We keep getting asked for a motorised reel winder by cable dealers and rope shops. They buy in bulk, wind off a length from a pay-off stand, and send or store it on the reel it was wound on. Today they crank by hand, which is slow and hard on the back. I'd like a movable machine that one person can push from one pay-off to the next, that winds under power and lets that person swap a full reel for an empty one with the shop's hoist. Guiding the line by hand is fine, and the pay-off's own brake sets the tension. We'd sell about 200 a year.

The reel format is fixed by the customers' racks: 600 mm over the flanges, 300 mm drum, 200 mm clear between flanges. They wind cable up to 15 mm and steel wire up to 8 mm, at most 180 kg on a reel; thinner line is wound more lightly. On the bare drum I want at least 1,100 N of pull, and a line speed adjustable from 35 to 75 m/min. A full reel must stop within 1 s of pressing stop. Supply is 380 V three-phase, 50 Hz, and the electrics follow EN 60204-1. Shops are dusty, 5 to 40 °C, with concrete floors that we may drill. Ready to run, it should stay within 950 x 950 mm on the floor and 1,100 mm high, weigh under 120 kg with an empty reel, and have the reel's centre 580 to 750 mm up, so that a standing person can guide the line.

Building one should cost us no more than €2,300. We're a general metalwork firm: sheet work, welding, machining, painting and wiring in house, and the usual outside suppliers for castings, mouldings, forgings, gears, drives and electrical gear.

The designer's answer:

**What the line asks of the drive**

At 75 m/min a 300 mm drum turns at 80 rpm, and 1,100 N on its 150 mm radius is 165 N m. The power at the line is 1,100 x 1.25 = 1,375 W. A worm gear of 85% efficiency needs 1,620 W for that, so a 1.5 kW motor is too small and the next standard size is 2.2 kW.

A four-pole motor runs at 1,400 rpm. A 20:1 gear gives 70 rpm, or 66 m/min, so the motor would have to run above its rated speed to reach 75. At 15:1 the reel turns at 93 rpm and the bare drum takes in 88 m/min. The motor's 15 N m become 15 x 15 x 0.85 = 191 N m, or 1,270 N at the drum. An inverter brings the motor down to 16 Hz, which is 28 m/min.

I considered a chain. At 15:1 in one stage, a 15-tooth pinion needs a 225-tooth wheel. At 12.7 mm pitch that is 910 mm across, larger than the reel. Two stages need a countershaft, bearings and guards. A bought worm gearbox with a hollow shaft does it in one closed box and also carries the reel, which helps the cost.

**Hanging the reel from one side**

A stand at each end of the shaft would more than halve the bending, but the outer one blocks the way off for a full reel. I hang the reel on one side, so that it slides off the free end in a sling.

I size the shaft for a 200 kg coil on a 22 kg reel: 2,180 N, acting 208 mm outside the gearbox's mouth, or 453 N m. The drive's rated pull adds 1,270 N at the drum's far end, 308 mm out, or 391 N m across it. Together that is 599 N m, and a 35 mm shaft sees 143 MPa. A 28 mm shaft would see about 280 MPa. So the gearbox is size 090 with a 35 mm bore, and the shaft is 42CrMo4. Beyond the gearbox it has a 48 mm collar, a keyed 40 mm seat for the first hub and a 35 mm stub for the second.

**A reel that leaves with the line**

The line stays on the reel, so a collapsing drum gains nothing. The reel is one weldment with a closed drum.

Each flange is a 20 mm tube ring on eight spokes, which also give the line's ends something to be tied to. A 3 mm plate flange weighs 5.0 kg outside the drum, against 3.3 kg for spokes and ring. Its section modulus over one spoke's share of the drum is only 118 x 3² / 6 = 177 mm³, against 684 mm³ for a 20 x 4 tube.

The wound line presses the flanges apart. For a brim-full reel of 8 mm line at 630 N I estimate 160 N m at the foot of each outer spoke. An 18 x 3 tube would see 348 MPa there, close to the yield of S355. The 20 x 4 tube sees 234 MPa, which still calls for S355. The inner spokes take over part of that moment and are cut from the same tube, so that even the whole of it would give them no more. The drum stands out 5 mm past the spokes, to carry their welds.

Three layers of 8 mm line, 25 turns each at 1,270 N, squeeze the drum with 95 kN. Over the 200 mm wound width less the 18 mm slot for the line's start, a 5 mm wall carries 105 MPa. A full reel holds 18 layers, and what the others add to the squeeze must still be worked out.

A 70 mm tube joins the two hubs, so that the shaft's bending stays out of the spokes. A key drives the first hub. One dog-point screw in each hub enters a hole in the shaft, and either screw keeps the reel on. Both lie wholly inside the hubs, so nothing there catches a sleeve.

**A narrow base that must not tip**

The line reaches the drum's top 815 mm above the floor. At 1,100 N it tips with 900 N m, while the machine's own weight holds about 400 N m. Ballast would break the 120 kg limit. The floor may be drilled, so each corner takes an M20 bolt. Bolts at one end would hold only against a line that comes in over the other; with four, the line may come in over either. The two bolts opposite it hold the machine down, and at the drive's 150% peak each is lifted with about (1,900 x 0.815 − 1,040 x 0.38) / 0.733 / 2 = 790 N.

The machine stands on two fixed and two braked swivel castors, and is wheeled only with an empty reel.

The frame is 55 x 3 square tube throughout. A 5 mm wall would add about 17 kg and use up the weight margin. Four posts of 343 mm put the reel's axis at 665 mm.

The cabinet hangs on the front posts. Beside them, on the side away from the motor, the base has only 171 mm, so a 280 mm cabinet facing the operator would lengthen the machine to 954 mm. The motor lies across the reel's axis, with 28 mm between its flange and the reel.

**Stopping a full reel**

The stop button and a door switch open a safety relay. It first orders a quick stop from the inverter, and after 1 s it drops the contactor. Braking at 180 N m from 93 rpm gives up to 1,750 W. A 250 ohm resistor at 700 V takes 1,960 W. It sits in a cage outside the cabinet, with a hand-reset thermal cut-out.

The cabinet faces away from whoever guides the line, so a second stop button must go within reach there before release. Its place depends on the guard, and its contact and cable must still be worked into the stop loop.

A small fan draws air through filters past the inverter, because the shops are warm and dusty.

**Making 200 a year**

No piece justifies a mould or a press tool at this volume; only the door's foam seal is cut on a simple steel-rule die. Frame tubes are sawn square and welded in a jig. Closed tubes get vent holes. Welding pulls the seat out of true, so the four bushes under the gearbox are faced and tapped together afterwards.

Spokes are sawn, and the outer ones coped to sit on the ring. The drum is laser-cut flat with all its holes, then rolled. The hubs are turned and tapped, and bored in line once the reel is welded, since the reel must slide on by hand. The cabinet's shell, roof, floor and door are laser-cut from one thickness of sheet, 1.2 mm, then folded and powder-coated.

Gearbox, motor, inverter, switchgear, castors, hinges, lock and panel devices are bought to standard interfaces. The motor is a size 100 B5.

**Putting it together**

1. Weld, machine and paint the frame; fit rivet nuts and castors.
2. Bolt motor and gearbox together on the bench and lower them onto the four seat studs.
3. Push the keyed shaft through the gearbox and secure it with its end cap.
4. Slide the finished reel up to the collar and tighten both hub screws.
5. Screw the cabinet to the posts, fit the loaded mounting plate, wire it and hang the door.

**Check against the brief**

- Reel 600 / 300 / 200 mm: met.
- Pull 1,100 N: met by calculation, 1,270 N at the drum's surface and 1,210 N at the middle of a 15 mm cable. At low speed the motor's own fan cools it less, so its heating there is to be tested.
- Speed 35 to 75 m/min: met, 28 to 88 on the bare drum.
- Coil 180 kg: to be tested. The shaft's 143 MPa is for 200 kg, but without the drive's torque, the keyways and the collar's fillet; its fatigue strength must be calculated with them before release. The gearbox's outer bearing takes about 7.4 kN from the weight alone, and 9.3 kN with the rated pull at the drum's far end, to be confirmed with its supplier.
- Line sizes: the slot passes 15 mm cable. Flange strength with 8 mm wire is to be tested, and with it the inner spokes, which the drum's squeeze loads as well.
- Stop within 1 s: to be tested; I expect 0.7 s.
- Floor space and height: met without the guard, 845 x 821 x 965 mm. A castor pedal turned outward adds 32 mm at each end.
- Weight under 120 kg: met without the guard. The pieces add up to about 106 kg.
- Reel centre 580 to 750 mm: met, 665 mm.
- Supply 380 V, three-phase: met; motor and inverter are rated for it.
- Pushed by one person: to be tested, with an empty reel on 45 and 50 mm wheels.
- Reel change by one person with a hoist: to be tested with a full reel in the sling, and again once the guard is on. The layout leaves the way off open, and the reel is free after 353 mm.
- EN 60204-1: not met until the second stop button is in and the supply can be switched off from outside. The breaker's toggle lies behind the door, 418 mm up. An outside handle would have to be at least 600 mm up, above the cabinet, so the supply cable needs a plug instead. The rest of it is to be tested, and so is the cabinet's temperature at 40 °C.
- Dust and 5 °C: not shown. How fast the filter mats clog, and a start with cold oil in the gearbox, are to be tested.
- Cost €2,300: not costed; suppliers' prices and our own hours have to be added up first. Standard drive parts, sawn tube and folded sheet without tooling serve it.

Trade-offs, and what must change before release (the model still lacks the switches at the floor bolts, the guard, the second stop button and the supply cable's plug):

- On a brim-full reel the pull must stay under about 80 N per mm of line diameter. The inverter's torque limit is therefore set at the keypad to 80 x 0.3 = 24 N m at the reel per mm, so line under 8 mm is wound more lightly. At the full 190 N m a 5 mm line would make the outer spokes yield. The limit acts on winding only, since braking needs its 180 N m.
- The pads load the floor bolts 70 mm above the floor. If the two at one end take the whole pull at peak, the worse one gets 2,300 N there and bends with about 340 MPa, so they must be of grade 8.8. The fatigue of their threads under repeated pulls is yet to be calculated. Nothing yet stops the drive from running without them: a switch at each corner must keep it off until the bolt is in. How the bolt presses the switch, and how the four are wired into the stop loop, has to be worked out.
- The reel has no guard, so the operator must stand clear of the spokes. Nobody can while guiding the line, so a guard that opens for the reel change, with a switch in the stop loop, must cover the flanges. It has to fit within 950 mm and 120 kg, which leaves it about 14 kg.
- The worm does not lock itself, so the line is slackened before unloading.

design.py (build123d, millimetres) builds the pieces and their assembly, and ends with product, the parts list, where each made piece names the folder of its shop programs. Its other words: bodies: what moves as one, the first standing still; joins: how the copies of a body hold; joints: a tree, each at 0 in the pose drawn; stops: copies that meet at the end of a range; couples: gears, screws, belts and cables; followers: pushed along until they touch; order: each copy with the way it comes from, and how far; show: about six seconds of the product at work; carries: the load of its use; yearly: how many are made in a year; spec: the ratings, loads, sizes and flows of such a product; drives: what moves each axis; tools: tool points with their payload; unit: two parts of one bought reducer or screw; harnesses: wires and cables with their ends, holds and runs, cut to length; fills: oil, gas, sand, potting or vacuum in a vessel, not drawn. Part 1 of 5:

FILE: design.py
"""Motorised cable reel winder: 600 mm reel, 2.2 kW inverter-fed motor, 15:1 worm gearbox, on castors."""

from math import acos, cos, degrees, hypot, pi, radians, sin, sqrt, tan

from build123d import *
from build123d.topology import SkipClean


PITCHES = {4: 0.7, 6: 1, 8: 1.25, 10: 1.5, 12: 1.75}  # ISO 261 coarse threads
TAP_DRILLS = {4: 3.3, 6: 5, 10: 8.5, 12: 10.2}
CLEARANCE = {4: 4.5, 6: 6.6}  # ISO 273 medium
WASHER_M6, WASHER_M12 = (12, 6.4, 1.6), (24, 13, 2.5)  # ISO 7089
SPRING_WASHER_M4, SPRING_WASHER_M6, SPRING_WASHER_M12 = (7.6, 4.1, 0.9), (11.8, 6.1, 1.6), (21.1, 12.2, 2.5)  # DIN 127, pressed flat

# Frame
TUBE, TUBE_WALL, TUBE_R = 55, 3, 4
CAP_T = 3
VENT_D = 4  # lets the air out of each tube while it is welded
BASE_L, BASE_W = 845, 660
PAD_L, PAD_T, PAD_SCREW, PAD_SCREW_L = 70, 10, 6, 12  # square, so that a castor's plate fits either way
ANCHOR_HOLE, ANCHOR_IN, ANCHOR_EAR_W, ANCHOR_EAR_ROOT = 22, 77, 50, 8  # each pad has an ear inside its corner for an M20 floor bolt
CASTOR_H = 65
BASE_TOP = CASTOR_H + PAD_T + TUBE
BASE_Z = BASE_TOP - TUBE / 2
BEAM_Y = (BASE_W - TUBE) / 2
PEDESTAL_X, PEDESTAL_W = -106, 290
PEDESTAL_FRONT, PEDESTAL_D = -102, 155
POST_L = 343
BASE_BEAM_L, BASE_RAIL_L = BASE_L - 2 * CAP_T, BASE_W - 2 * TUBE
SEAT_BEAM_L, SEAT_TIE_L = PEDESTAL_W - 2 * CAP_T, PEDESTAL_D - 2 * TUBE
POST_XS = [PEDESTAL_X + side * (PEDESTAL_W - TUBE) / 2 for side in (-1, 1)]
POST_YS = [PEDESTAL_FRONT + TUBE / 2, PEDESTAL_FRONT + PEDESTAL_D - TUBE / 2]
POST_Z = BASE_TOP + POST_L / 2
RAIL_XS = [-(BASE_L - TUBE) / 2, *POST_XS, (BASE_L - TUBE) / 2]
SEAT_TOP = BASE_TOP + POST_L + TUBE
SEAT_Z = SEAT_TOP - TUBE / 2
BUSH_D, BUSH_HOLE, BUSH_THREAD, BUSH_DRILL_L = 19.8, 20, 28, 34
BUSH_HEAD_D, BUSH_HEAD = 28, 2  # the gearbox stands on the four heads, which are faced and tapped together after welding
STUD_D, STUD_L, STUD_OUT = 12, 50, 30
RIVET_NUT_D, RIVET_NUT_HEAD = 11, 1.5

# Castors: the front pair swivel and brake; the pair under the reel are fixed, and stand across the line's pull
CASTOR_PLATE, CASTOR_HOLES = (67, 50, 2.5), (52, 35)
CASTOR_WHEEL_D, CASTOR_WHEEL_W, CASTOR_TRAIL, CASTOR_AXLE_D = 45, 26, 20, 8
KING_PIN_D, RACE_D, RACE_T = 10, 48, 4
CASTOR_HEADING, PAD_TURNS = 90, (0, 180, -90, -90)  # a fixed castor rolls along its plate, so the rear pads lie across the beam
FORK_W, FORK_T, FORK_TOP = 36, 2.5, 55
CASTOR_PLAY, AXLE_NUT, WHEEL_BOSS_D, CASTOR_CROWN = 0.1, (13, 5), 18, 5
PEDAL_PIVOT, PEDAL_SWING, PEDAL_EAR, PEDAL_PIN_D = (41, 0, 41), 12, (28, 10), 4  # brakes on the front pair
FIXED_WHEEL_D, FIXED_WHEEL_W, FIXED_CROWN, FIXED_AXLE_D = 50, 28, 8, 10
FIXED_FORK_W, FIXED_FORK_T, FIXED_CHEEK_W, FIXED_CHEEK_R = 38, 3, 36, 11
CASTOR_XYS = [(sx * (BASE_L - PAD_L) / 2, sy * (BASE_W - PAD_L) / 2) for sy in (-1, 1) for sx in (-1, 1)]

# Worm gearbox, size 090
CENTRES, RATIO = 90, 15
GEAR_HALF, GEAR_DROP, GEAR_W = 103, 135, 130
FOOT_HOLES, FOOT_HOLE, FOOT_L, FOOT_T, END_FOOT_Z = (140, 100), 13, 54, 11, -102
FOOT_RISE, FOOT_POCKET, FOOT_POCKET_PITCH, POCKET_DEPTH = 1.5, (12, 19), 34, 4
WEB_Y, WEB_T = 37, 5
GEAR_FINS, GEAR_FIN_PITCH, GEAR_FIN_T = 4, 13, 3
SIDE_RIB_ZS, SIDE_RIB_T, RATING_PAD, RATING_PAD_Z = (-56, -70, -84), 4, (96, 100, 22), -104
CHAMBER_W, CHAMBER_R, CHAMBER_WALL = 184, 60, 8
WORM_TUBE_D, WORM_ROOM_D, INPUT_BOSS_D, INPUT_BOSS_L = 73, 60, 89, 17
SIDE_FACE, SIDE_SPIGOT, SIDE_CIRCLE, SIDE_BOSS_D = 67, 110, 130, 168
LOBES, LOBE_R, LOBE_ROOT, LOBE_SCREW, LOBE_THREAD_L = 8, 13, 70, 10, 18
LOBE_POCKET, LOBE_POCKET_TURN, SPIGOT_GROOVE, SPIGOT_BRIDGES = (11, 8), 16, (104, 97), 4
RIM_POCKET, RIM_POCKET_GRID = (32, 16), (42, FOOT_HOLES[1], 2, 2)
QUILL_L, QUILL_D = 140, 50
OUTPUT_BEARING, OUTPUT_BEARING_Y = (50, 90, 20), 38  # 6210
SHIM_Y, SHIM_BORE, SHIM_T, OUTPUT_SEAL_Y = OUTPUT_BEARING_Y + OUTPUT_BEARING[2], 80, 0.5, 61  # the shims centre the wheel on the worm
TAIL_BEARING, INPUT_BEARING, WORM_BEARING_X, ROLLER_TILT = (25, 52, 16.25), (40, 68, 19), 76, 12  # taper rollers 30205 and 32008, face to face
COVER_Y, COVER_T, COVER_D, COVER_BORE, COVER_CIRCLE, COVER_HOLES = 44, 8, 183, 158, 172, 8
INPUT_FACE, INPUT_CIRCLE, INPUT_HOLES, INPUT_WEB_T, LEVER_NOTCH = 126, 79, 6, 8, (16, 16, 8)
INPUT_RIBS, INPUT_RIB_T, INPUT_POCKET = 16, 5, 7
FLANGE_BOLT_D, FLANGE_BOLT_L, FLANGE_BOSS_D, FLANGE_THREAD_L = 12, 40, 26, 18
FILLER_Y, PLUG_OUT = -20, 96
LEVEL_Z, OIL_LITRES, DRAIN_X, DRAIN_Z = 0, 0.9, -30, -127  # ISO VG 320, filled to the level plug
PLUG_D, PLUG_L, PLUG_HEAD, PLUG_BOSS_D, PLUG_WASHER = 13, 10, 5, 26, (18, 13.2, 1.5)  # G1/4
CORD, GROOVE_W, GROOVE_DEPTH, COVER_RING_Y, INPUT_RING_X = 2, 2.7, 1.5, 41, 99  # O-rings of cover and input flange
GARTER_D, GARTER_OUT, GARTER_Z = 1.6, 3.5, 2.8  # the spring behind a seal's lip
CIRCLIP_D, CIRCLIP_T, CIRCLIP_X = 55, 2, WORM_BEARING_X + TAIL_BEARING[2]  # DIN 472 for a 52 bore; it takes the worm's thrust
MODULE, PRESSURE_ANGLE, WORM_STARTS, WHEEL_W = 4.8, radians(20), 2, 30
WHEEL_CORE_D, CORE_NOTCHES, CORE_NOTCH_D = 112, 12, 8
WHEEL_TEETH = RATIO * WORM_STARTS
WHEEL_R = MODULE * WHEEL_TEETH / 2
WORM_R = CENTRES - WHEEL_R
WORM_LEAD = pi * MODULE * WORM_STARTS
AXIS_X, GEAR_Y, AXIS_Z = -62, -18, SEAT_TOP + BUSH_HEAD + GEAR_DROP  # the input flange hangs 5 clear of the seat's end

# Motor, IEC 100 B5; lengths run from the flange's seat
FLANGE_D, FLANGE_T, FLANGE_CIRCLE, FLANGE_HOLE = 250, 12, 215, 14.5
SPIGOT_D, SPIGOT_H, SPIGOT_PLAY = 180, 4, 0.04
CORNER_TURNS = (45, 135, 225, 315)  # of the flange's bolts, and the screws of shields and cowl
FLANGE_HOLES = (FLANGE_CIRCLE / 2, len(CORNER_TURNS), CORNER_TURNS[0])
MOTOR_SHAFT_D, MOTOR_SHAFT_L = 28, 60
CASE_FROM, CASE_TO, CASE_D = 40, 232, 146
SHIELD_FROM, SHIELD_FLAT, SHIELD_LUG_FROM, SHIELD_SCREW_L = 26, 100, 16, 25
FIN_REACH, FIN_T, UPRIGHT_FINS, LEVEL_FINS = 82, 2.5, (10, 0, 11, 1), (0, 12.5, 1, 9)
SHIELD_RIBS, SHIELD_RIB_PITCH, SHIELD_RIB_T = 7, 14, 3
BAND_FROM, BAND_TO, BAND_W, BAND_FLAT, BAND_WASHER = 229, 269, 176, 104, (18, 6.4, 1.6)
COWL_TO, COWL_W, COWL_CIRCLE, COWL_EAR_D, COWL_EAR_T = 310, 158, 180, 13, 2
COWL_WALL, COWL_SECTIONS = 2.5, ((COWL_W, 82), (COWL_W - 6, 76), (COWL_W - 20, 64))  # width and flat at its mouth, middle and end
GRILLE_R, GRILLE_BOSS, GRILLE_PITCH, GRILLE_HOLE, GRILLE_ROWS = 63, (28, 1), 11, 8, 11
FOOT_BOSS, FOOT_BOSS_X, FOOT_BOSS_GRID = (14, 12), 131, (72, 87.5, 2, 2)
CROSS_RIB, CROSS_RIB_PLACES = (22, 36), (80, 2, 135, 180)
STATOR_D, STATOR_BORE, STATOR_FROM, STATOR_L = 138, 88, 80, 120
STATOR_SLOTS, STATOR_SLOT, SLOT_MOUTH, COIL_HEAD = 36, (14, 4.5), 2, (28, 19)
AIR_GAP, ROTOR_BORE, ROTOR_SHRINK, ROTOR_BARS, ROTOR_BAR = 0.4, 36, 0.04, 28, (12, 3.5)
END_RING_D, END_RING_BORE, END_RING_T, CAGE_BLADES, CAGE_BLADE_L = 84, 58, 12, 7, 10
MOTOR_BEARING, MOTOR_BEARING_XS = (30, 62, 16), (8, 238)  # 6206
TERMINAL_BOX_X, TERMINAL_BOX_W, TERMINAL_BOX_OUT, TERMINAL_LID_H = 101, 108, 121, 30
TERMINAL_ROOM, TERMINAL_NECK, BLIND_ENTRY, GUSSET_L, GUSSET_H = (96, 76, 2), (96, 100), (26, 19), 14, 30
LID_GASKET_T, LID_RIM, LID_SCREW_GRID, LID_THREAD_L = 1, 6, (96, 96, 2, 2), 12
MOTOR_GLAND_X, MOTOR_GLAND_OUT, ELBOW_DROP, ELBOW_REACH, JACKET_END = 125, 102, 26, 28, 9
MOTOR_POST_PITCH, MOTOR_POST_OUT, MOTOR_POST_D, MOTOR_POST_H = 22, 97, 4, 10
BOARD_SIZE, BOARD_Z, LEAD_D, LEAD_X, LEAD_OUT = (70, 44, 11.5), 22, 2, 71, 88
MOTOR_EARTH_X, MOTOR_EARTH_Z, LEAD_LANE, LEAD_PITCH = 65, -30, 4.2, 2.7
LUG_D, LUG_L, LUG_R, EAR_T, REGISTER_L = 16, 16, CASE_D / 2 + 5, 10, 3
MOTOR_KEY, MOTOR_KEY_X, MOTOR_KEY_FLOOR = (50, 8, 7), -32, 10  # DIN 6885 for a 28 shaft
MOTOR_SEAL, MOTOR_SEAL_X = (30, 42, 5), 2
WAVE_WASHER, WAVE_H, WAVE_PITCH, WAVE_CRESTS = (61, 54, 0.5), 3, 26, 7  # as squeezed; 4.5 high when free
FAN_FROM, FAN_L, FAN_BORE, FAN_FLAT, FAN_CLIP = 278, 22, 24, 10, (31, 22.9, 1.2)  # DIN 471 for a 24 shaft
FAN_D, FAN_DISC_D, FAN_HUB_D, FAN_T, FAN_BLADES = 132, 120, 38, 2.5, 9
MOTOR_X, MOTOR_Z = AXIS_X + INPUT_FACE, AXIS_Z - CENTRES

# Reel: one weldment, changed whole; the line stays on it for transport and storage
REEL_D, DRUM_D, CLEAR_W = 600, 300, 200
RIM_D, SPOKE_D, REEL_WALL, SPOKES = 20, 20, 2, 8
SPOKE_PITCH, SPOKE_LEAN = 360 / SPOKES, 10
SPOKE_TURNS = [SPOKE_PITCH * (k + 0.5) for k in range(SPOKES)]  # keys and hub screws lie between the spokes
REEL_TURN = SPOKE_LEAN - SPOKE_TURNS[1]
SPOKE_WALL = 4  # the coil presses the flanges apart, and bends the spokes at the drum
RIM_R = (REEL_D - RIM_D) / 2
REEL_VENT_D, RIM_VENT_TURNS = 3, [*SPOKE_TURNS, SPOKE_PITCH]  # the spokes breathe into the rim, and the rim between two of them
INBOARD_Y = 150
OUTBOARD_Y = INBOARD_Y + CLEAR_W + RIM_D
DRUM_T, DRUM_EDGE = 5, 5  # the edge stands out past the spokes and carries their welds
DRUM_L, DRUM_Y = CLEAR_W + 2 * (RIM_D + DRUM_EDGE), (INBOARD_Y + OUTBOARD_Y) / 2
DRUM_VENT_D, DRUM_VENT_ZS = DRUM_T, (INBOARD_Y - DRUM_Y, OUTBOARD_Y - DRUM_Y)  # between each inner spoke and its outer one
START_SLOT, START_SLOT_Z = (30, 18), 12 - CLEAR_W / 2  # the line's start goes through it and is tied round an inner spoke
HUB_D, HUB_OUT, HUB_BEVEL, BORE_BEVEL = 70, 35, 1, 1.5  # both hubs are tapped before welding, and bored in line after it
HUB_BORE, HUB_IN, HUB_FUNNEL = 35, 25, 10  # the funnel leads the shaft's end into the outboard hub
DRUM_HUB_BORE, DRUM_HUB_IN = 40, 45
HUB_TUBE_WALL, HUB_SPIGOT_L, WELD_BEVEL = 5, 5, 3  # the tube between the hubs keeps the shaft's bending out of the spokes
HUB_SPIGOT_D, HUB_TUBE_FROM = HUB_D - 2 * HUB_TUBE_WALL - 0.5, DRUM_HUB_IN - HUB_SPIGOT_L
HUB_TUBE_L = OUTBOARD_Y - INBOARD_Y - HUB_TUBE_FROM - HUB_IN + HUB_SPIGOT_L
INNER_SPOKE_L, OUTER_SPOKE_REACH = round(sqrt((DRUM_D / 2 - DRUM_T) ** 2 - (SPOKE_D / 2) ** 2) - HUB_D / 2, 2), RIM_R - DRUM_D / 2
COPE_SHORT, COPE_PLAY = 5.5, 0.19  # a spoke's end and its cope, short of the rim's centre line
END_FLOAT = 0.2  # the cap is screwed hard onto the shaft's end, just clear of the hollow shaft
QUILL_PLAY, HUB_PLAY = 0.04, 0.08
SHAFT_D, SHAFT_BEVEL, SHAFT_FROM, SHAFT_TO = HUB_BORE - QUILL_PLAY, 1.5, GEAR_Y - QUILL_L / 2 - END_FLOAT, 468
COLLAR_D, COLLAR_BEVEL, COLLAR_ROOT = 48, 0.5, 1.5
COLLAR_FROM, COLLAR_TO = GEAR_Y + QUILL_L / 2, INBOARD_Y - HUB_OUT
JOURNAL_D, JOURNAL_TO, JOURNAL_RAMP = DRUM_HUB_BORE - HUB_PLAY, INBOARD_Y + DRUM_HUB_IN, 15  # the ramp lifts the drum hub onto its seat
STUB_D = HUB_BORE - HUB_PLAY
CENTRE_D, CENTRE_MOUTH, CENTRE_DEPTH, CENTRE_ANGLE = 5, 10.6, 12, 60  # DIN 332 A5
CAP_SCREW_D, CAP_THREAD_L, CAP_DRILL_L, CAP_MOUTH = 10, 25, 32, 13.2
KEY_WS, KEY_H, KEY_SEAT, KEYWAY = {HUB_BORE: 10, DRUM_HUB_BORE: 12}, 8, 5, 3.3  # DIN 6885
KEYWAY_PLAY, KEYSEAT_GRIP = 0.04, 0.03  # seats P9
GEAR_KEY_L, FEATHER_KEY_L, FEATHER_KEY_Y = 100, 70, (COLLAR_TO + JOURNAL_TO) / 2
KEYSEATS = [(GEAR_Y, GEAR_KEY_L, HUB_BORE), (FEATHER_KEY_Y, FEATHER_KEY_L, DRUM_HUB_BORE)]
KEY_SCREW_D, KEY_SCREW_L, KEY_THREAD_L, KEY_DRILL_L, KEY_COUNTERBORE = 4, 10, 7, 10, (8.5, 3.4)  # holds the key that the reel slides on
HUB_SCREW_D, HUB_SCREW_L, HUB_SCREW_SOCKET, DOG_D, DOG_L = 12, 20, (6, 8), 8.5, 6  # ISO 4028; when tight it lies wholly inside the hub
HUB_SCREW_AT, DOG_HOLE, DOG_DEPTH = 22, 11, 5.5  # the dog is tightened on the flat floor of a hole in the shaft, which has room for the weldment's scatter
DOG_HOLES = [(INBOARD_Y - HUB_SCREW_AT, DRUM_HUB_BORE / 2 - DOG_DEPTH), (OUTBOARD_Y + HUB_SCREW_AT, HUB_BORE / 2 - DOG_DEPTH)]
SHAFT_CAP_D, SHAFT_CAP_T, SHAFT_CAP_BEVEL, SHAFT_CAP_HOLE = 82, 5, 1, 11
CAP_WASHER = (16, 10.5, 1)  # locks the cap's screw
REEL_DRAW, SCREW_SLACK = SHAFT_TO - COLLAR_TO + 10, 4 * 360

# Cabinet; places run from the middle of its back
CABINET_W, CABINET_H, CABINET_D = 280, 380, 211
CABINET_Y, CABINET_Z = PEDESTAL_FRONT - RIVET_NUT_HEAD, 348
SHEET, BEND_R = 1.2, 1.2
FOLD = SHEET + BEND_R
RETURN, LIP, SEAM_GAP = 15, 10, 0.2
OPENING_W, OPENING_H = CABINET_W - 2 * RETURN, CABINET_H - 2 * RETURN
DOOR_D, DOOR_GAP, DOOR_SWING = 16.5, 1.5, 120
DOOR_FACE, DOOR_EAR = CABINET_D + DOOR_GAP + DOOR_D, DOOR_D - FOLD - SHEET
GASKET_W, GASKET_T = 12, 10  # the lip squeezes it by a third
GASKET_OUTSIDE = (OPENING_W + SHEET + GASKET_W, OPENING_H + SHEET + GASKET_W, 10)
GASKET_INSIDE = (OPENING_W + SHEET - GASKET_W, OPENING_H + SHEET - GASKET_W, 3)
HINGE_D, HINGE_L, HINGE_PIN_D, HINGE_PIN, HINGE_STAND, HINGE_ZS = 8, 25, 5, 15, 4.5, (-120, 120)
HINGE_HEAD, HINGE_LIFT = (7.5, 1.5), 0.3  # the pin is driven into the lower barrel's blind bore, and its head keeps the door on
HINGE_XY = (-CABINET_W / 2 - HINGE_STAND, 3 - CABINET_D)
FIXING_ZS, FIXING_HOLE = (-125, 100), 9
RIVET_NUT_PLACES = [CABINET_Z + z - POST_Z for z in FIXING_ZS]
PLATE_W, PLATE_H, PLATE_T, PLATE_R, PLATE_HOLE = 224, 330, 2, 5, 6.6  # a key passes beside it to the cabinet's screws
CLINCH_BODY, CLINCH_SHANK = (7.9, 2), (5.4, 0.9)  # M4 nuts behind the plate
STANDOFF_GRID, STANDOFF_D, STANDOFF_L = (206, 306), 8.7, 12
PLATE_FACE = STANDOFF_L + PLATE_T
GLAND_XYS, GLAND_HOLE = [(-78, -40), (30, -70)], 16.2  # supply and motor
SMALL_GLAND_XYS, SMALL_GLAND_HOLE = [(74, -34), (46, -34)], 12.2  # braking resistor and its cut-out
FLOOR_STUD_XY, WALL_STUD_YZ, STUD_FLANGE, RING_T = (-40, -110), (-175, 160), 2, 0.8
CONTACT_WASHER = (16, 8.4, 1.6)  # its teeth cut through the coat and earth the frame
CABLE_D, SMALL_CABLE_D = 8, 6
AIR_SLOT, AIR_SLOT_GRID = (60, 4), (0, 10, 1, 7)
OUTLET_YZ, FLOOR_SLOTS_XY = (-90, 125), (50, -145)

# Cabinet fan, behind a hooded filter on the left wall; it draws air in through a filter on the floor, under the inverter
VENT_FAN_W, VENT_FAN_T, VENT_FAN_BORE, VENT_FAN_HUB, VENT_FAN_HOLES = 80, 15, 76, 34, (71.5, 71.5, 2, 2)
VENT_STRUT, VENT_SPINDLE_D, VENT_FAN_GAP = (4, 2), 8, 1
VENT_STUD_D, VENT_STUD_L, GUARD_WIRE, GUARD_EYE, GUARD_RINGS = 4, 25, 1.6, 9, (20, 34, 48, 62, 76)
FILTER_T, FILTER_STUD_L, MAT_SIZE, MAT_T, FILTER_MESH, FILTER_GRID = 8, 15, (68, 68, 8), 6, 14, (16, 16, 4, 4)
HOOD_W, HOOD_OUT, HOOD_SKIRT, HOOD_WALL, HOOD_EAR_W, HOOD_HOLES = 96, 30, 14, 2, 16, (112, 0, 2, 1)  # open only downward
OUTLET_MAT_SIZE, OUTLET_GRID, OUTER_STUD_L = (86, 86, 4), (16, 16, 5, 5), 10

# Braking resistor, in its cage outside the cabinet's back, beside the right post
RESISTOR_XZ, RESISTOR_SIZE, RESISTOR_FOOT, RESISTOR_RIBS, RESISTOR_STAND = (60, -30), (40, 210, 20), (240, 2), (5, 0, 7, 1), 6
RESET_BUTTON, TAIL_D, TAIL_PITCH, TAIL_OUT = (4, 3), 9, 24, 4
CAGE_SIZE, CAGE_T, CAGE_EDGE, CAGE_SLOT, CAGE_SLOT_GRID, CAGE_HOLES = (52, 246, 33), 0.8, 7, 5, (0, 10, 1, 23), 264

# Door switch, under the roof on the lock's side
SWITCH_XZ, SWITCH_DEPTH, SWITCH_BODY = (95, 145), 204, (17.5, 49, 24)
SWITCH_BUSH_D, SWITCH_BUSH_L, SWITCH_HOLE, SWITCH_NUT_H = 12, 16, 12.5, 6
PLUNGER_D, PLUNGER_OUT, PLUNGER_STROKE, PLUNGER_SPARE = 7, DOOR_FACE - SHEET - SWITCH_DEPTH, 3, 2
BRACKET_W, BRACKET_T, BRACKET_BEND_R, BRACKET_CORNER, BRACKET_FOOT, BRACKET_DROP = 48, 2, 2, 3, 22, 16
BRACKET_TOP = CABINET_H / 2 - SHEET - SWITCH_XZ[1]
BRACKET_STUD_D, BRACKET_STUD_L, BRACKET_STUD_PITCH, BRACKET_STUD_BACK, BRACKET_HOLE = 4, 10, 32, 14, 4.5

# Door fittings; places run from the middle of its face
KEYPAD_XZ, KEYPAD_W, KEYPAD_H, KEYPAD_CUT = (-22, 66), 88, 110, (76, 100)
KEYPAD_SIZE, KEYPAD_FACE, DISPLAY_SIZE, DISPLAY_Y = (58, 92, 18), 8, (54, 42, 1.5), 19
BUTTONS_Y, BUTTON_GRID, BUTTON_SIZE, BUTTON_H, ARROW_REACH = -24, (36, 26, 2, 2), (15, 7), 1.2, (17, 9)
DIGITS_SIZE, LAMPS_Y, LAMP_GRID = (38, 16, 0.4), 14, (11, 0, 4, 1)
KNOB_XZ, STOP_XZ, DEVICE_HOLE = (-55, -53), (11, -53), 22.5
DEVICE_D, DEVICE_NECK, DEVICE_NUT, NUT_FLUTES = 22, 22, (29, 6), (15.5, 8)
DIAL_D, DIAL_T, DIAL_R, DIAL_TICKS, KNOB_SWEEP = 37, 2, 15, 11, 300
KNOB_H, KNOB_CAP_Z, KNOB_CAP_D, KNOB_CAP_T, KNOB_FLUTES = 20, 19, 14, 1.5, (10.5, 12)
STOP_PLATE_T, STOP_COLLAR, STOP_STROKE, STOP_FLUTES = 1.5, (30, 18.1, 6), 4, (19, 16)
LOCK_XZ, LOCK_W, LOCK_H, LOCK_CUT, LOCK_PIVOT = (88, 0), 30, 90, (24, 78), 22
LOCK_D, LOCK_SCREW, CAM_REACH, CAM_DEPTH = 16, -14, 47, DOOR_FACE - CABINET_D + SHEET
CLAMP_T, CLAMP_D = 2, LOCK_D + 0.5  # the bracket meets the door before it meets the housing
CYLINDER_Y, CYLINDER_D, CYLINDER_L, CYLINDER_OUT, KEYHOLE = -26, 16, 14, 6.5, (2, 9, 10)
CAM_T, CAM_W, CAM_RAMP, CAM_SQUARE = 5, 18, 4, (7, 7, 2.8)  # the ramp is deeper than the gasket's squeeze
DOOR_STUD_XZ = (-95, 150)

# Switchgear; places run from the middle of the mounting plate
INVERTER_XZ, INVERTER_SIZE, INVERTER_HOLES = (60, 15), (100, 170, 135), (88, 158)  # 100 stay free above and below its case
INVERTER_BODY_H, INVERTER_WALL, INVERTER_R, BAY_AT, BAY_D = 144, 2.5, 4, 18, 12
INVERTER_FOOT, INVERTER_ROOM = -INVERTER_BODY_H / 2, (INVERTER_SIZE[0] - 2 * INVERTER_WALL, INVERTER_BODY_H - 2 * INVERTER_WALL)
INVERTER_VENT, INVERTER_VENT_Z, INVERTER_VENTS, INVERTER_VENT_PITCH = (3, 44), 82, 10, 8
HEAT_SINK_D, SINK_PLATE_T, SINK_FINS, SINK_FIN_T = 42, 4, 11, 3
SINK_FAN, SINK_FAN_HUB, BLADES, BLADE_TILT = (HEAT_SINK_D - SINK_PLATE_T, 15), 18, 7, 35
POWER_MODULE, PCB_T, CONTROL_BOARD_Z, BOARD_POST_D, BOARD_POST_GRID = (48, 62, 12), 1.6, 112, 5, (86, 108, 2, 2)
POWER_BOARD_Z = HEAT_SINK_D + POWER_MODULE[2] + PCB_T
CAPACITOR, CAPACITOR_XYS = (35, 45), [(-19, 42), (19, 42)]
POWER_PARTS = {"charging relay": ((-26, -24), (20, 28, 16)), "transformer": ((22, -4), (24, 26, 22)), "current sensors": ((18, -36), (36, 12, 10))}
CONTROL_PARTS = {"processor": ((0, 0), (14, 14, 1.5)), "input couplers": ((-10, -32), (36, 7, 3))}
PORT_Y, PORT_SIZE = 43, (18, 16)
POWER_STRIP, POWER_POLES, SIGNAL_STRIP, SIGNAL_POLES = (80, 20, 17), 10, (60, 10, 12), 12
POWER_PITCH, SIGNAL_PITCH, SIGNAL_Y = POWER_STRIP[0] / POWER_POLES, SIGNAL_STRIP[0] / SIGNAL_POLES, INVERTER_FOOT + POWER_STRIP[1]
DIN_W, DIN_H, DIN_T, DIN_BACK, DIN_L, DIN_HOLES, DIN_X = 35, 7.5, 1, 27, 110, 90, -55
DIN_XZS = [(DIN_X, 70), (DIN_X, -105)]
DUCT_XZ, DUCT_W, DUCT_H, DUCT_WALL, DUCT_SLOT, DUCT_PITCH, DUCT_SLOTS, DUCT_SILL = (DIN_X, -35), 30, 50, 1.2, 9, 18, 6, 10
POLES, POLE_SCREW_IN = 3, 9
BREAKER_X, BREAKER_POLE, BREAKER_H, BREAKER_SHOULDER, BREAKER_NOSE = -82, 18, 80, 52, 45
CONTACTOR_X, CONTACTOR_POLE, CONTACTOR_H, CONTACTOR_NOSE = -28, 11, 76, 40
TERMINAL_X, TERMINAL_W, TERMINAL_H, TERMINAL_SHOULDER, TERMINAL_D, TERMINAL_SCREWS = -95, 8, 44, 36, 47, (0, 15, 1, 2)
SUPPLY_X, SUPPLY_W, SUPPLY_H, SUPPLY_D, SUPPLY_POLE, SUPPLY_VENTS, SUPPLY_VENT_Z = -39, 22.5, 90, 88, 6, (8, 6), 39
RELAY_X, RELAY_W, RELAY_H, RELAY_SHOULDER, RELAY_NOSE, RELAY_D = -14, 22.5, 90, 70, 66, 98
RELAY_POLES, RELAY_PITCH, RELAY_ENTRY, COIL_POLES, COIL_PITCH = 4, 5, 9, 4, 9
TOGGLE_OUT, TOGGLE_SWING = 66, 50
TERMINAL_ENTRY, BREAKER_ENTRY, CONTACTOR_ENTRY, POWER_ENTRY, CONTROL_ENTRY, SIGNAL_ENTRY = 26, 30, 44, 61, 78, 118  # wire entries above the plate

# Cable tie mounts: the place on each face, and the turn
PLATE_TIES = {"feed high": (-3, 15, 180), "feed low": (11, -105, 180)}
INVERTER_TIES = {"port": (SIGNAL_ENTRY, 28, 180), "control low": (CONTROL_ENTRY, 10, 0), "control high": (CONTROL_ENTRY, 57, 0)}
WALL_TIES = {"stop wall": (-145, 95, 180), "signal wall": (-135, -55, 180), "earth wall": (WALL_STUD_YZ[0], 115, 180)}
ROOF_TIES = {"roof": (40, -125, -90)}
DOOR_TIES = {"stop door": (-78, 0, 90), "stop inner": (-45, 0, 90), "signal door": (-78, -135, 90), "keypad low": (KEYPAD_XZ[0], -85, 180),
             "keypad high": (KEYPAD_XZ[0], -35, 180), "earth door": (DOOR_STUD_XZ[0], 105, 180)}

UP = (Align.CENTER, Align.CENTER, Align.MIN)
DOWN = (Align.CENTER, Align.CENTER, Align.MAX)
SIDES = (-1, 1)


def polar(radius, angle):
    return radius * cos(radians(angle)), radius * sin(radians(angle))


def spaced(count, pitch):
    return [(k - (count - 1) / 2) * pitch for k in range(count)]


def facing(origin, z_dir, x_dir=None):
    return Plane(origin=origin, x_dir=x_dir, z_dir=z_dir).location


def across_x(x):
    """The plane at x; its sketch axes are y and z."""
    return Plane.YZ.offset(x)


def across_y(y):
    """The plane at y, looking toward -y; its sketch axes are x and z."""
    return Plane.XZ.offset(-y)


def outline(points, plane=Plane.XZ):
    with BuildSketch(plane) as section:
        with BuildLine():
            Polyline(points, close=True)
        make_face()
    return section.sketch


def annulus(outer, bore, plane=Plane.XY):
    with BuildSketch(plane) as section:
        Circle(outer / 2)
        if bore:
            Circle(bore / 2, mode=Mode.SUBTRACT)
    return section.sketch


def disc(diameter, plane=Plane.XY):
    return annulus(diameter, 0, plane)


def folded(points, plane, thickness=SHEET, radius=BEND_R):
    """The section of a folded sheet whose middle runs through the points."""
    with BuildSketch(plane) as section:
        with BuildLine():
            FilletPolyline(points, radius=radius + thickness / 2)
        trace(line_width=thickness)
    return section.sketch


def ring(outer, bore, length):
    with BuildPart() as piece:
        extrude(annulus(outer, bore), length)
    return piece.part


# ---------------------------------------------------------------- Frame


def frame_tube(length):
    """Square tube along x, vented through its underside."""
    with BuildPart() as tube:
        with BuildSketch(Plane.YZ):
            RectangleRounded(TUBE, TUBE, TUBE_R)
            RectangleRounded(TUBE - 2 * TUBE_WALL, TUBE - 2 * TUBE_WALL, TUBE_R - TUBE_WALL, mode=Mode.SUBTRACT)
        extrude(amount=length / 2, both=True)
        Cylinder(VENT_D / 2, TUBE, align=DOWN, mode=Mode.SUBTRACT)
    return tube.part


def make_base_beam():
    return frame_tube(BASE_BEAM_L)


def make_base_rail():
    return frame_tube(BASE_RAIL_L)


def make_rear_post():
    return frame_tube(POST_L)


def make_front_post():
    with BuildPart() as post:
        add(frame_tube(POST_L))
        with Locations([(x, 0, TUBE / 2) for x in RIVET_NUT_PLACES]):  # for M8 rivet nuts
            Hole(RIVET_NUT_D / 2, TUBE_WALL)
    return post.part


def seat_holes(row):
    """Where the feet of worm box 090 fall on the front (0) or rear (1) seat beam."""
    y = GEAR_Y + SIDES[row] * FOOT_HOLES[1] / 2 - POST_YS[row]
    return [(AXIS_X + side * FOOT_HOLES[0] / 2 - PEDESTAL_X, y) for side in SIDES]


def seat_beam(row):
    with BuildPart() as beam:
        add(frame_tube(SEAT_BEAM_L))
        with Locations(seat_holes(row)):
            Hole(BUSH_HOLE / 2)
    return beam.part


def make_front_seat_beam():
    return seat_beam(0)


def make_rear_seat_beam():
    return seat_beam(1)


def make_seat_tie():
    return frame_tube(SEAT_TIE_L)


def make_tube_cap():
    with BuildPart() as cap:
        with BuildSketch():
            RectangleRounded(TUBE, TUBE, TUBE_R)
        extrude(amount=CAP_T)
    return cap.part


def make_anchor_pad():
    """A castor pad with an ear toward +x +y"""
    reach = ANCHOR_IN - PAD_L / 2
    with BuildPart() as pad:
        with BuildSketch() as plate:
            Rectangle(PAD_L, PAD_L)
            SlotCenterPoint((reach / 2, reach / 2), (reach, reach), ANCHOR_EAR_W)
            fillet(plate.vertices().sort_by_distance((0, 0, 0))[:2], ANCHOR_EAR_ROOT)
        extrude(amount=PAD_T)
        with Locations((reach, reach)):
            Hole(ANCHOR_HOLE / 2)
        with GridLocations(*CASTOR_HOLES, 2, 2):
            Hole(PAD_SCREW / 2)  # M6
    return pad.part


def make_seat_bush():
    with BuildPart() as bush:
        Cylinder(BUSH_D / 2, BUSH_HEAD + TUBE, align=DOWN)
        Cylinder(BUSH_HEAD_D / 2, BUSH_HEAD, align=DOWN)
        Hole(TAP_DRILLS[STUD_D] / 2, BUSH_DRILL_L)
        Hole(STUD_D / 2, BUSH_THREAD)  # M12
    return bush.part


# ---------------------------------------------------------------- Castors


def make_castor_plate():
    length, width, thick = CASTOR_PLATE
    with BuildPart() as plate:
        with BuildSketch(Plane.XY.offset(CASTOR_H)):
            RectangleRounded(length, width, 6)
            with GridLocations(*CASTOR_HOLES, 2, 2):
                Circle(CLEARANCE[PAD_SCREW] / 2, mode=Mode.SUBTRACT)
        extrude(amount=-thick)
    return plate.part


def castor_axle(diameter, span):
    """A bolt along y, with its head and nut outside the fork."""
    with BuildPart() as axle:
        extrude(disc(diameter, Plane.XZ), span / 2 + AXLE_NUT[1] + 2, both=True)
        with BuildSketch(across_y(-span / 2), across_y(span / 2 + AXLE_NUT[1])):
            RegularPolygon(AXLE_NUT[0] / 2, 6, major_radius=False)
        extrude(amount=AXLE_NUT[1])
    return axle.part


def castor_wheel(diameter, width, crown, hub_length, axle):
    with BuildPart() as wheel:
        Cylinder(diameter / 2, width)
        fillet(wheel.edges().filter_by(GeomType.CIRCLE), crown)
        for side in SIDES:
            extrude(annulus(diameter - 2 * crown + 1, WHEEL_BOSS_D, Plane.XY.offset(side * width / 2)), 3, both=True, mode=Mode.SUBTRACT)
        Cylinder(WHEEL_BOSS_D / 2 - 1, hub_length - 0.4)
        Hole((axle + CASTOR_PLAY) / 2)
    return wheel.part


def make_castor_fork():
    """Fixed: a channel under the plate, its cheeks narrowing to the axle."""
    top, axle = CASTOR_H - CASTOR_PLATE[2], FIXED_WHEEL_D / 2
    with BuildPart() as fork:
        with BuildSketch(Plane.XZ) as cheek:
            half = [(FIXED_CHEEK_R, axle - FIXED_CHEEK_R), (FIXED_CHEEK_W / 2, top)]
            Polygon(*half, *[(-x, z) for x, z in reversed(half)], align=None)
            fillet(cheek.vertices().group_by(Axis.Y)[0], FIXED_CHEEK_R)
        extrude(amount=FIXED_FORK_W / 2, both=True)
        Box(FIXED_CHEEK_W, FIXED_FORK_W - 2 * FIXED_FORK_T, top - FIXED_FORK_T, align=UP, mode=Mode.SUBTRACT)
        with Locations((0, 0, axle)):
            add(castor_axle(FIXED_AXLE_D, FIXED_FORK_W))
    return fork.part


def make_castor_wheel():
    return castor_wheel(FIXED_WHEEL_D, FIXED_WHEEL_W, FIXED_CROWN, FIXED_FORK_W - 2 * FIXED_FORK_T, FIXED_AXLE_D)


def make_brake_castor_plate():
    with BuildPart() as plate:
        add(make_castor_plate())
        under = FORK_TOP - FORK_T - CASTOR_PLAY  # upper race and riveted king pin
        extrude(disc(RACE_D - 6, Plane.XY.offset(CASTOR_H)), FORK_TOP + RACE_T - CASTOR_H)
        extrude(disc(KING_PIN_D, Plane.XY.offset(under)), CASTOR_H - under)
        extrude(disc(KING_PIN_D + 8, Plane.XY.offset(under)), -2)
    return plate.part


def make_brake_castor_fork():
    axle = (CASTOR_TRAIL, CASTOR_WHEEL_D / 2)
    with BuildPart() as fork:
        with BuildSketch(Plane.XZ) as cheek:
            Polygon((-16, FORK_TOP), (-15, 42), (axle[0] - 5, axle[1] - 9), (axle[0] + 13, axle[1] - 9), (15, FORK_TOP), align=None)
            fillet(cheek.vertices().group_by(Axis.Y)[0], 7)
        extrude(amount=FORK_W / 2, both=True)
        with Locations((0, 0, FORK_TOP - FORK_T)):
            Box(80, FORK_W - 2 * FORK_T, FORK_TOP, align=DOWN, mode=Mode.SUBTRACT)
        extrude(disc(RACE_D, Plane.XY.offset(FORK_TOP)), RACE_T)  # lower race
        extrude(disc(KING_PIN_D + CASTOR_PLAY, Plane.XY.offset(FORK_TOP)), RACE_T, both=True, mode=Mode.SUBTRACT)
        with Locations((axle[0], 0, axle[1])):
            add(castor_axle(CASTOR_AXLE_D, FORK_W))
        with BuildSketch(across_y(FORK_T - FORK_W / 2), across_y(FORK_W / 2)):  # ears for the pedal
            with Locations((PEDAL_PIVOT[0] - PEDAL_EAR[0] / 2, PEDAL_PIVOT[2])):
                SlotCenterToCenter(*PEDAL_EAR)
        extrude(amount=FORK_T)
        with Locations(facing(PEDAL_PIVOT, (0, 1, 0))):
            Cylinder(PEDAL_PIN_D / 2, FORK_W)
    return fork.part


def make_brake_castor_wheel():
    return castor_wheel(CASTOR_WHEEL_D, CASTOR_WHEEL_W, CASTOR_CROWN, FORK_W - 2 * FORK_T, CASTOR_AXLE_D)


def make_brake_castor_pedal():
    with BuildPart() as pedal:
        with BuildSketch(Plane.XZ):
            Circle(4.5)
            Polygon((0, 4), (0, -4), (2.5, -11), (5.5, -11), (6, -1), (26, -1), (26, 2), align=None)
            Circle((PEDAL_PIN_D + CASTOR_PLAY) / 2, mode=Mode.SUBTRACT)
        extrude(amount=FORK_W / 2 - FORK_T - 0.2, both=True)
    return pedal.part


# ---------------------------------------------------------------- Worm gearbox; the output axis is y, the worm lies below it along x

WORM_AXIS = Plane(origin=(0, 0, -CENTRES), x_dir=(0, 1, 0), z_dir=(1, 0, 0))
PLUG_SEATS = [Pos(0, FILLER_Y, PLUG_OUT), facing((-PLUG_OUT, 0, LEVEL_Z), (-1, 0, 0)), facing((DRAIN_X, 0, DRAIN_Z), (0, 0, -1))]
COVER_SCREWS = [facing((x, COVER_Y + COVER_T, z), (0, 1, 0)) for x, z in (polar(COVER_CIRCLE / 2, 360 / COVER_HOLES * (k + 0.5)) for k in range(COVER_HOLES))]
INPUT_SCREWS = [WORM_AXIS.location * Pos(*polar(INPUT_CIRCLE / 2, 360 / INPUT_HOLES * k), GEAR_HALF + INPUT_WEB_T) for k in range(INPUT_HOLES)]
FLANGE_BOSSES = [Pos(*polar(FLANGE_CIRCLE / 2, turn), INPUT_FACE - GEAR_HALF) for turn in CORNER_TURNS]


def output_boss(side, root):
    """Side face of worm box 090: eight lobes tapped M10, the spigot, and the seats of bearing and seal."""
    face = Plane(origin=(0, side * SIDE_FACE, 0), x_dir=(1, 0, 0), z_dir=(0, side, 0))
    shoulder = SIDE_FACE - COVER_Y - COVER_T
    with BuildPart() as boss:
        extrude(disc(SIDE_BOSS_D if side < 0 else COVER_BORE, face.offset(-shoulder)), root - COVER_Y - COVER_T)
        with BuildSketch(face) as star:
            Circle(LOBE_ROOT)
            with PolarLocations(SIDE_CIRCLE / 2, LOBES):
                Circle(LOBE_R)
            fillet([v for v in star.vertices() if abs(Vector(v).length - LOBE_ROOT) < 0.1], 14)
        extrude(amount=-shoulder)
        with BuildSketch(face):  # pockets between the lobes
            for turn in SIDES:
                with PolarLocations((SIDE_SPIGOT / 2 + LOBE_ROOT) / 2, LOBES, turn * LOBE_POCKET_TURN):
                    SlotOverall(*LOBE_POCKET, rotation=90)
        extrude(amount=-LOBE_THREAD_L, mode=Mode.SUBTRACT)
        extrude(disc(SIDE_SPIGOT, face), QUILL_L / 2 - SIDE_FACE)
        with BuildSketch(face):  # bridged groove in the spigot
            add(annulus(*SPIGOT_GROOVE))
            with PolarLocations(sum(SPIGOT_GROOVE) / 4, SPIGOT_BRIDGES):
                Rectangle(SPIGOT_GROOVE[0] - SPIGOT_GROOVE[1], SIDE_RIB_T, mode=Mode.SUBTRACT)
        extrude(amount=QUILL_L / 2 - SIDE_FACE, both=True, mode=Mode.SUBTRACT)
        with BuildSketch(face):
            with PolarLocations(SIDE_CIRCLE / 2, LOBES):
                Circle(LOBE_SCREW / 2)
        extrude(amount=-LOBE_THREAD_L, mode=Mode.SUBTRACT)
        extrude(disc(OUTPUT_BEARING[1], face), SIDE_FACE, both=True, mode=Mode.SUBTRACT)
        extrude(annulus(OUTPUT_BEARING[1], SHIM_BORE, face.offset(OUTPUT_SEAL_Y - SIDE_FACE)), SHIM_Y + SHIM_T - OUTPUT_SEAL_Y)
    return boss.part


def gearbox_room():
    """The oil room, the worm's bearing seats, the ports and the screw holes"""
    with BuildPart() as room:
        with BuildSketch(Plane.XZ):
            RectangleRounded(CHAMBER_W - 2 * CHAMBER_WALL, CHAMBER_W - 2 * CHAMBER_WALL, CHAMBER_R - CHAMBER_WALL)
        extrude(amount=WEB_Y - WEB_T, both=True)
        extrude(disc(COVER_BORE, Plane.XZ), -GEAR_W)
        extrude(disc(TAIL_BEARING[1], WORM_AXIS), -GEAR_HALF)
        extrude(disc(CIRCLIP_D, WORM_AXIS.offset(-CIRCLIP_X)), -CIRCLIP_T)
        extrude(disc(WORM_ROOM_D, WORM_AXIS), WORM_BEARING_X, both=True)
        extrude(disc(INPUT_BEARING[1], WORM_AXIS.offset(WORM_BEARING_X)), GEAR_HALF)
        with Locations(PLUG_SEATS):  # filler with breather, level and drain plugs
            Cylinder(PLUG_BOSS_D / 2 + 0.5, PLUG_L, align=UP)
            Cylinder(PLUG_D / 2, 3 * PLUG_L, align=DOWN)
        with Locations(COVER_SCREWS + INPUT_SCREWS):
            Cylinder(3, 19, align=DOWN)
    return room.part


def make_gearbox_housing():
    length, height, middle = 2 * GEAR_HALF, GEAR_HALF + GEAR_DROP, (GEAR_HALF - GEAR_DROP) / 2
    along, out = FOOT_HOLES[0] / 2, FOOT_HOLES[1] / 2
    feet = [Plane((s * along, t * out, z), (1, 0, 0), (0, 0, z)) for s in SIDES for t in SIDES for z in (GEAR_HALF, -GEAR_DROP)]
    feet += [Plane((s * GEAR_HALF, t * out, z), (0, 0, 1), (s, 0, 0)) for t in SIDES for s, z in ((-1, along), (-1, END_FOOT_Z), (1, along))]
    with BuildPart() as housing:
        with BuildSketch(across_y(-WEB_Y), across_y(GEAR_W / 2)):  # the two rims
            with Locations((0, middle)):
                RectangleRounded(length - 2 * FOOT_RISE, height - 2 * FOOT_RISE, 4)
                RectangleRounded(length - 18, height - 2 * FOOT_T, 5, mode=Mode.SUBTRACT)
        extrude(amount=GEAR_W / 2 - WEB_Y)
        with BuildSketch(across_y(WEB_T - WEB_Y), across_y(WEB_Y)):  # webs
            with Locations((0, middle)):
                RectangleRounded(length - 2 * FOOT_RISE, height - 2 * FOOT_RISE, 4)
        extrude(amount=WEB_T)
        with BuildSketch(*[across_y(y) for y in spaced(GEAR_FINS, GEAR_FIN_PITCH)]):  # cooling fins
            with Locations((0, middle)):
                RectangleRounded(length - 8, height - 8, 12)
        extrude(amount=GEAR_FIN_T / 2, both=True)
        with BuildSketch(*feet):  # mounting pads
            RectangleRounded(FOOT_L, GEAR_W - FOOT_HOLES[1] - 1, 2)
        extrude(amount=-2)
        with BuildSketch(*feet):
            with GridLocations(FOOT_POCKET_PITCH, 0, 2, 1):
                RectangleRounded(*FOOT_POCKET, 2)
        extrude(amount=-POCKET_DEPTH, mode=Mode.SUBTRACT)
        with BuildSketch(Plane.XY.offset(GEAR_HALF)):  # pockets between the upper pads
            with GridLocations(*RIM_POCKET_GRID):
                RectangleRounded(*RIM_POCKET, 2)
        extrude(amount=-POCKET_DEPTH, mode=Mode.SUBTRACT)
        with BuildSketch(Plane.XZ):  # wheel chamber
            RectangleRounded(CHAMBER_W, CHAMBER_W, CHAMBER_R)
        extrude(amount=WEB_Y, both=True)
        extrude(disc(COVER_D, across_y(COVER_Y)), COVER_Y)
        extrude(disc(WORM_TUBE_D, WORM_AXIS), GEAR_HALF, both=True)
        extrude(disc(INPUT_BOSS_D, WORM_AXIS.offset(GEAR_HALF)), -INPUT_BOSS_L)
        with Locations([(0, 0, z) for z in SIDE_RIB_ZS]):
            Box(length - 10, 2 * COVER_Y - 1, SIDE_RIB_T)
            with Locations((0, -COVER_Y)):
                Box(length - 10, 14, SIDE_RIB_T)
        with Locations((0, 0, RATING_PAD_Z)):
            Box(*RATING_PAD)
            with GridLocations(0, RATING_PAD[1], 1, 2):
                Box(RATING_PAD[0] - 8, 3, RATING_PAD[2] - 8, mode=Mode.SUBTRACT)
        with BuildSketch(*feet):
            Circle(FOOT_HOLE / 2)
        extrude(amount=-FOOT_T - 0.5, mode=Mode.SUBTRACT)
        extrude(disc(OUTPUT_BEARING[1], Plane.XZ), GEAR_W, mode=Mode.SUBTRACT)
        add(output_boss(-1, WEB_Y))
        with Locations(PLUG_SEATS):
            Cylinder(PLUG_BOSS_D / 2, PLUG_L, align=DOWN)
        add(gearbox_room(), mode=Mode.SUBTRACT)
    return housing.part


def o_ring_groove(spigot, plane):
    return annulus(spigot + 1, spigot - 2 * GROOVE_DEPTH, plane)


def o_ring(spigot):
    with BuildPart() as seal:
        Torus(spigot / 2 - GROOVE_DEPTH + CORD / 2, CORD / 2)
    return seal.part


def make_gearbox_cover():
    with BuildPart() as cover:
        add(output_boss(1, OUTPUT_BEARING_Y))
        extrude(annulus(COVER_D, COVER_BORE - 8, across_y(COVER_Y)), -COVER_T)
        extrude(o_ring_groove(COVER_BORE, across_y(COVER_RING_Y)), GROOVE_W / 2, both=True, mode=Mode.SUBTRACT)
        with Locations(COVER_SCREWS):
            Cylinder(CLEARANCE[6] / 2, COVER_T, align=DOWN, mode=Mode.SUBTRACT)
    return cover.part

def make_gearbox_input_flange():
    """IEC 100 B5 input, along z from the housing's end."""
    face = INPUT_FACE - GEAR_HALF
    back, floor, pilot = face - FLANGE_T, face - SPIGOT_H - 1, WORM_BEARING_X + INPUT_BEARING[2] - GEAR_HALF
    bore, seat, recess = WORM_ROOM_D / 2, INPUT_BEARING[1] / 2, (SPIGOT_D + SPIGOT_PLAY) / 2
    with BuildPart() as flange:
        revolve(outline([(bore, pilot), (seat, pilot), (seat, 0), (44, 0), (46, 3), (80, 5), (94, back), (FLANGE_D / 2, back), (FLANGE_D / 2, face - 1),
                         (FLANGE_D / 2 - 1, face), (recess, face), (recess, floor), (84, floor), (76, 11), (48, INPUT_WEB_T), (bore, INPUT_WEB_T)]), Axis.Z)
        extrude(o_ring_groove(INPUT_BEARING[1], Plane.XY.offset(INPUT_RING_X - GEAR_HALF)), GROOVE_W / 2, both=True, mode=Mode.SUBTRACT)
        with BuildSketch(Plane.XY.offset(face)):  # cored between ribs and bolt bosses
            Circle(FLANGE_D / 2 - 11)
            Circle(SPIGOT_D / 2 + 6, mode=Mode.SUBTRACT)
            with PolarLocations(FLANGE_CIRCLE / 2, INPUT_RIBS):
                Rectangle(FLANGE_D - FLANGE_CIRCLE, INPUT_RIB_T, mode=Mode.SUBTRACT)
            with PolarLocations(*FLANGE_HOLES):
                Circle(FLANGE_BOSS_D / 2, mode=Mode.SUBTRACT)
        extrude(amount=-INPUT_POCKET, mode=Mode.SUBTRACT)
        with Locations(FLANGE_BOSSES):  # M12
            Cylinder(FLANGE_BOSS_D / 2, FLANGE_THREAD_L, align=DOWN)
            Hole(FLANGE_BOLT_D / 2)
        with PolarLocations(INPUT_CIRCLE / 2, INPUT_HOLES):
            Hole(CLEARANCE[6] / 2)
        with Locations((0, 0, face)), PolarLocations(FLANGE_D / 2, 2):  # notches to lever the motor off
            Box(*LEVER_NOTCH, mode=Mode.SUBTRACT)
    return flange.part


def make_worm():
    """Two-start right-hand worm along z, with the keyed socket for the motor's shaft"""
    tip, root, end = WORM_R + MODULE, WORM_R - 1.2 * MODULE, INPUT_FACE - 5
    crest = (pi / 4 - tan(PRESSURE_ANGLE)) * MODULE / WORM_LEAD * 360
    flank = (tip - root) * tan(PRESSURE_ANGLE) / WORM_LEAD * 360
    with BuildSketch(Plane.XY.offset(-WORM_LEAD)) as section:
        with BuildLine():
            for start in (90, 270):
                CenterArc((0, 0), tip, start - crest, 2 * crest)
                CenterArc((0, 0), root, start + crest + flank, 180 - 2 * (crest + flank))
                for side in SIDES:
                    Spline([polar(tip + (root - tip) * k / 6, start + side * (crest + flank * k / 6)) for k in range(7)])
        make_face()
    half_turn = Solid.extrude_linear_with_rotation(section.sketch.face(), (0, 0, -WORM_LEAD), (0, 0, WORM_LEAD / 2), 180)
    seat, neck = WORM_BEARING_X, root - 0.5
    with BuildPart() as worm:
        with Locations([(0, 0, k * WORM_LEAD / 2) for k in range(4)]):
            add(half_turn)
        revolve(outline([(0, -WORM_LEAD), (neck, -WORM_LEAD), (neck, -50), (16, -58), (16, -seat), (12.5, -seat), (12.5, -seat - 15), (0, -seat - 15)]), Axis.Z)
        revolve(outline([(0, WORM_LEAD), (neck, WORM_LEAD), (neck, 46), (23, 58), (23, seat), (20, seat), (20, end), (0, end)]), Axis.Z)
        with BuildSketch(Plane.XY.offset(INPUT_FACE)):
            Circle(MOTOR_SHAFT_D / 2 + 0.01)
            Rectangle(MOTOR_SHAFT_D / 2 + KEYWAY, 8, align=(Align.MIN, Align.CENTER))
        extrude(amount=-MOTOR_SHAFT_L - 2, mode=Mode.SUBTRACT)
    return worm.part


def wheel_core(turn):
    """The iron hub's notched edge, round which the bronze rim is cast"""
    with BuildSketch() as core:
        Circle(WHEEL_CORE_D / 2)
        with PolarLocations(WHEEL_CORE_D / 2, CORE_NOTCHES, turn):
            Circle(CORE_NOTCH_D / 2, mode=Mode.SUBTRACT)
    return core.sketch
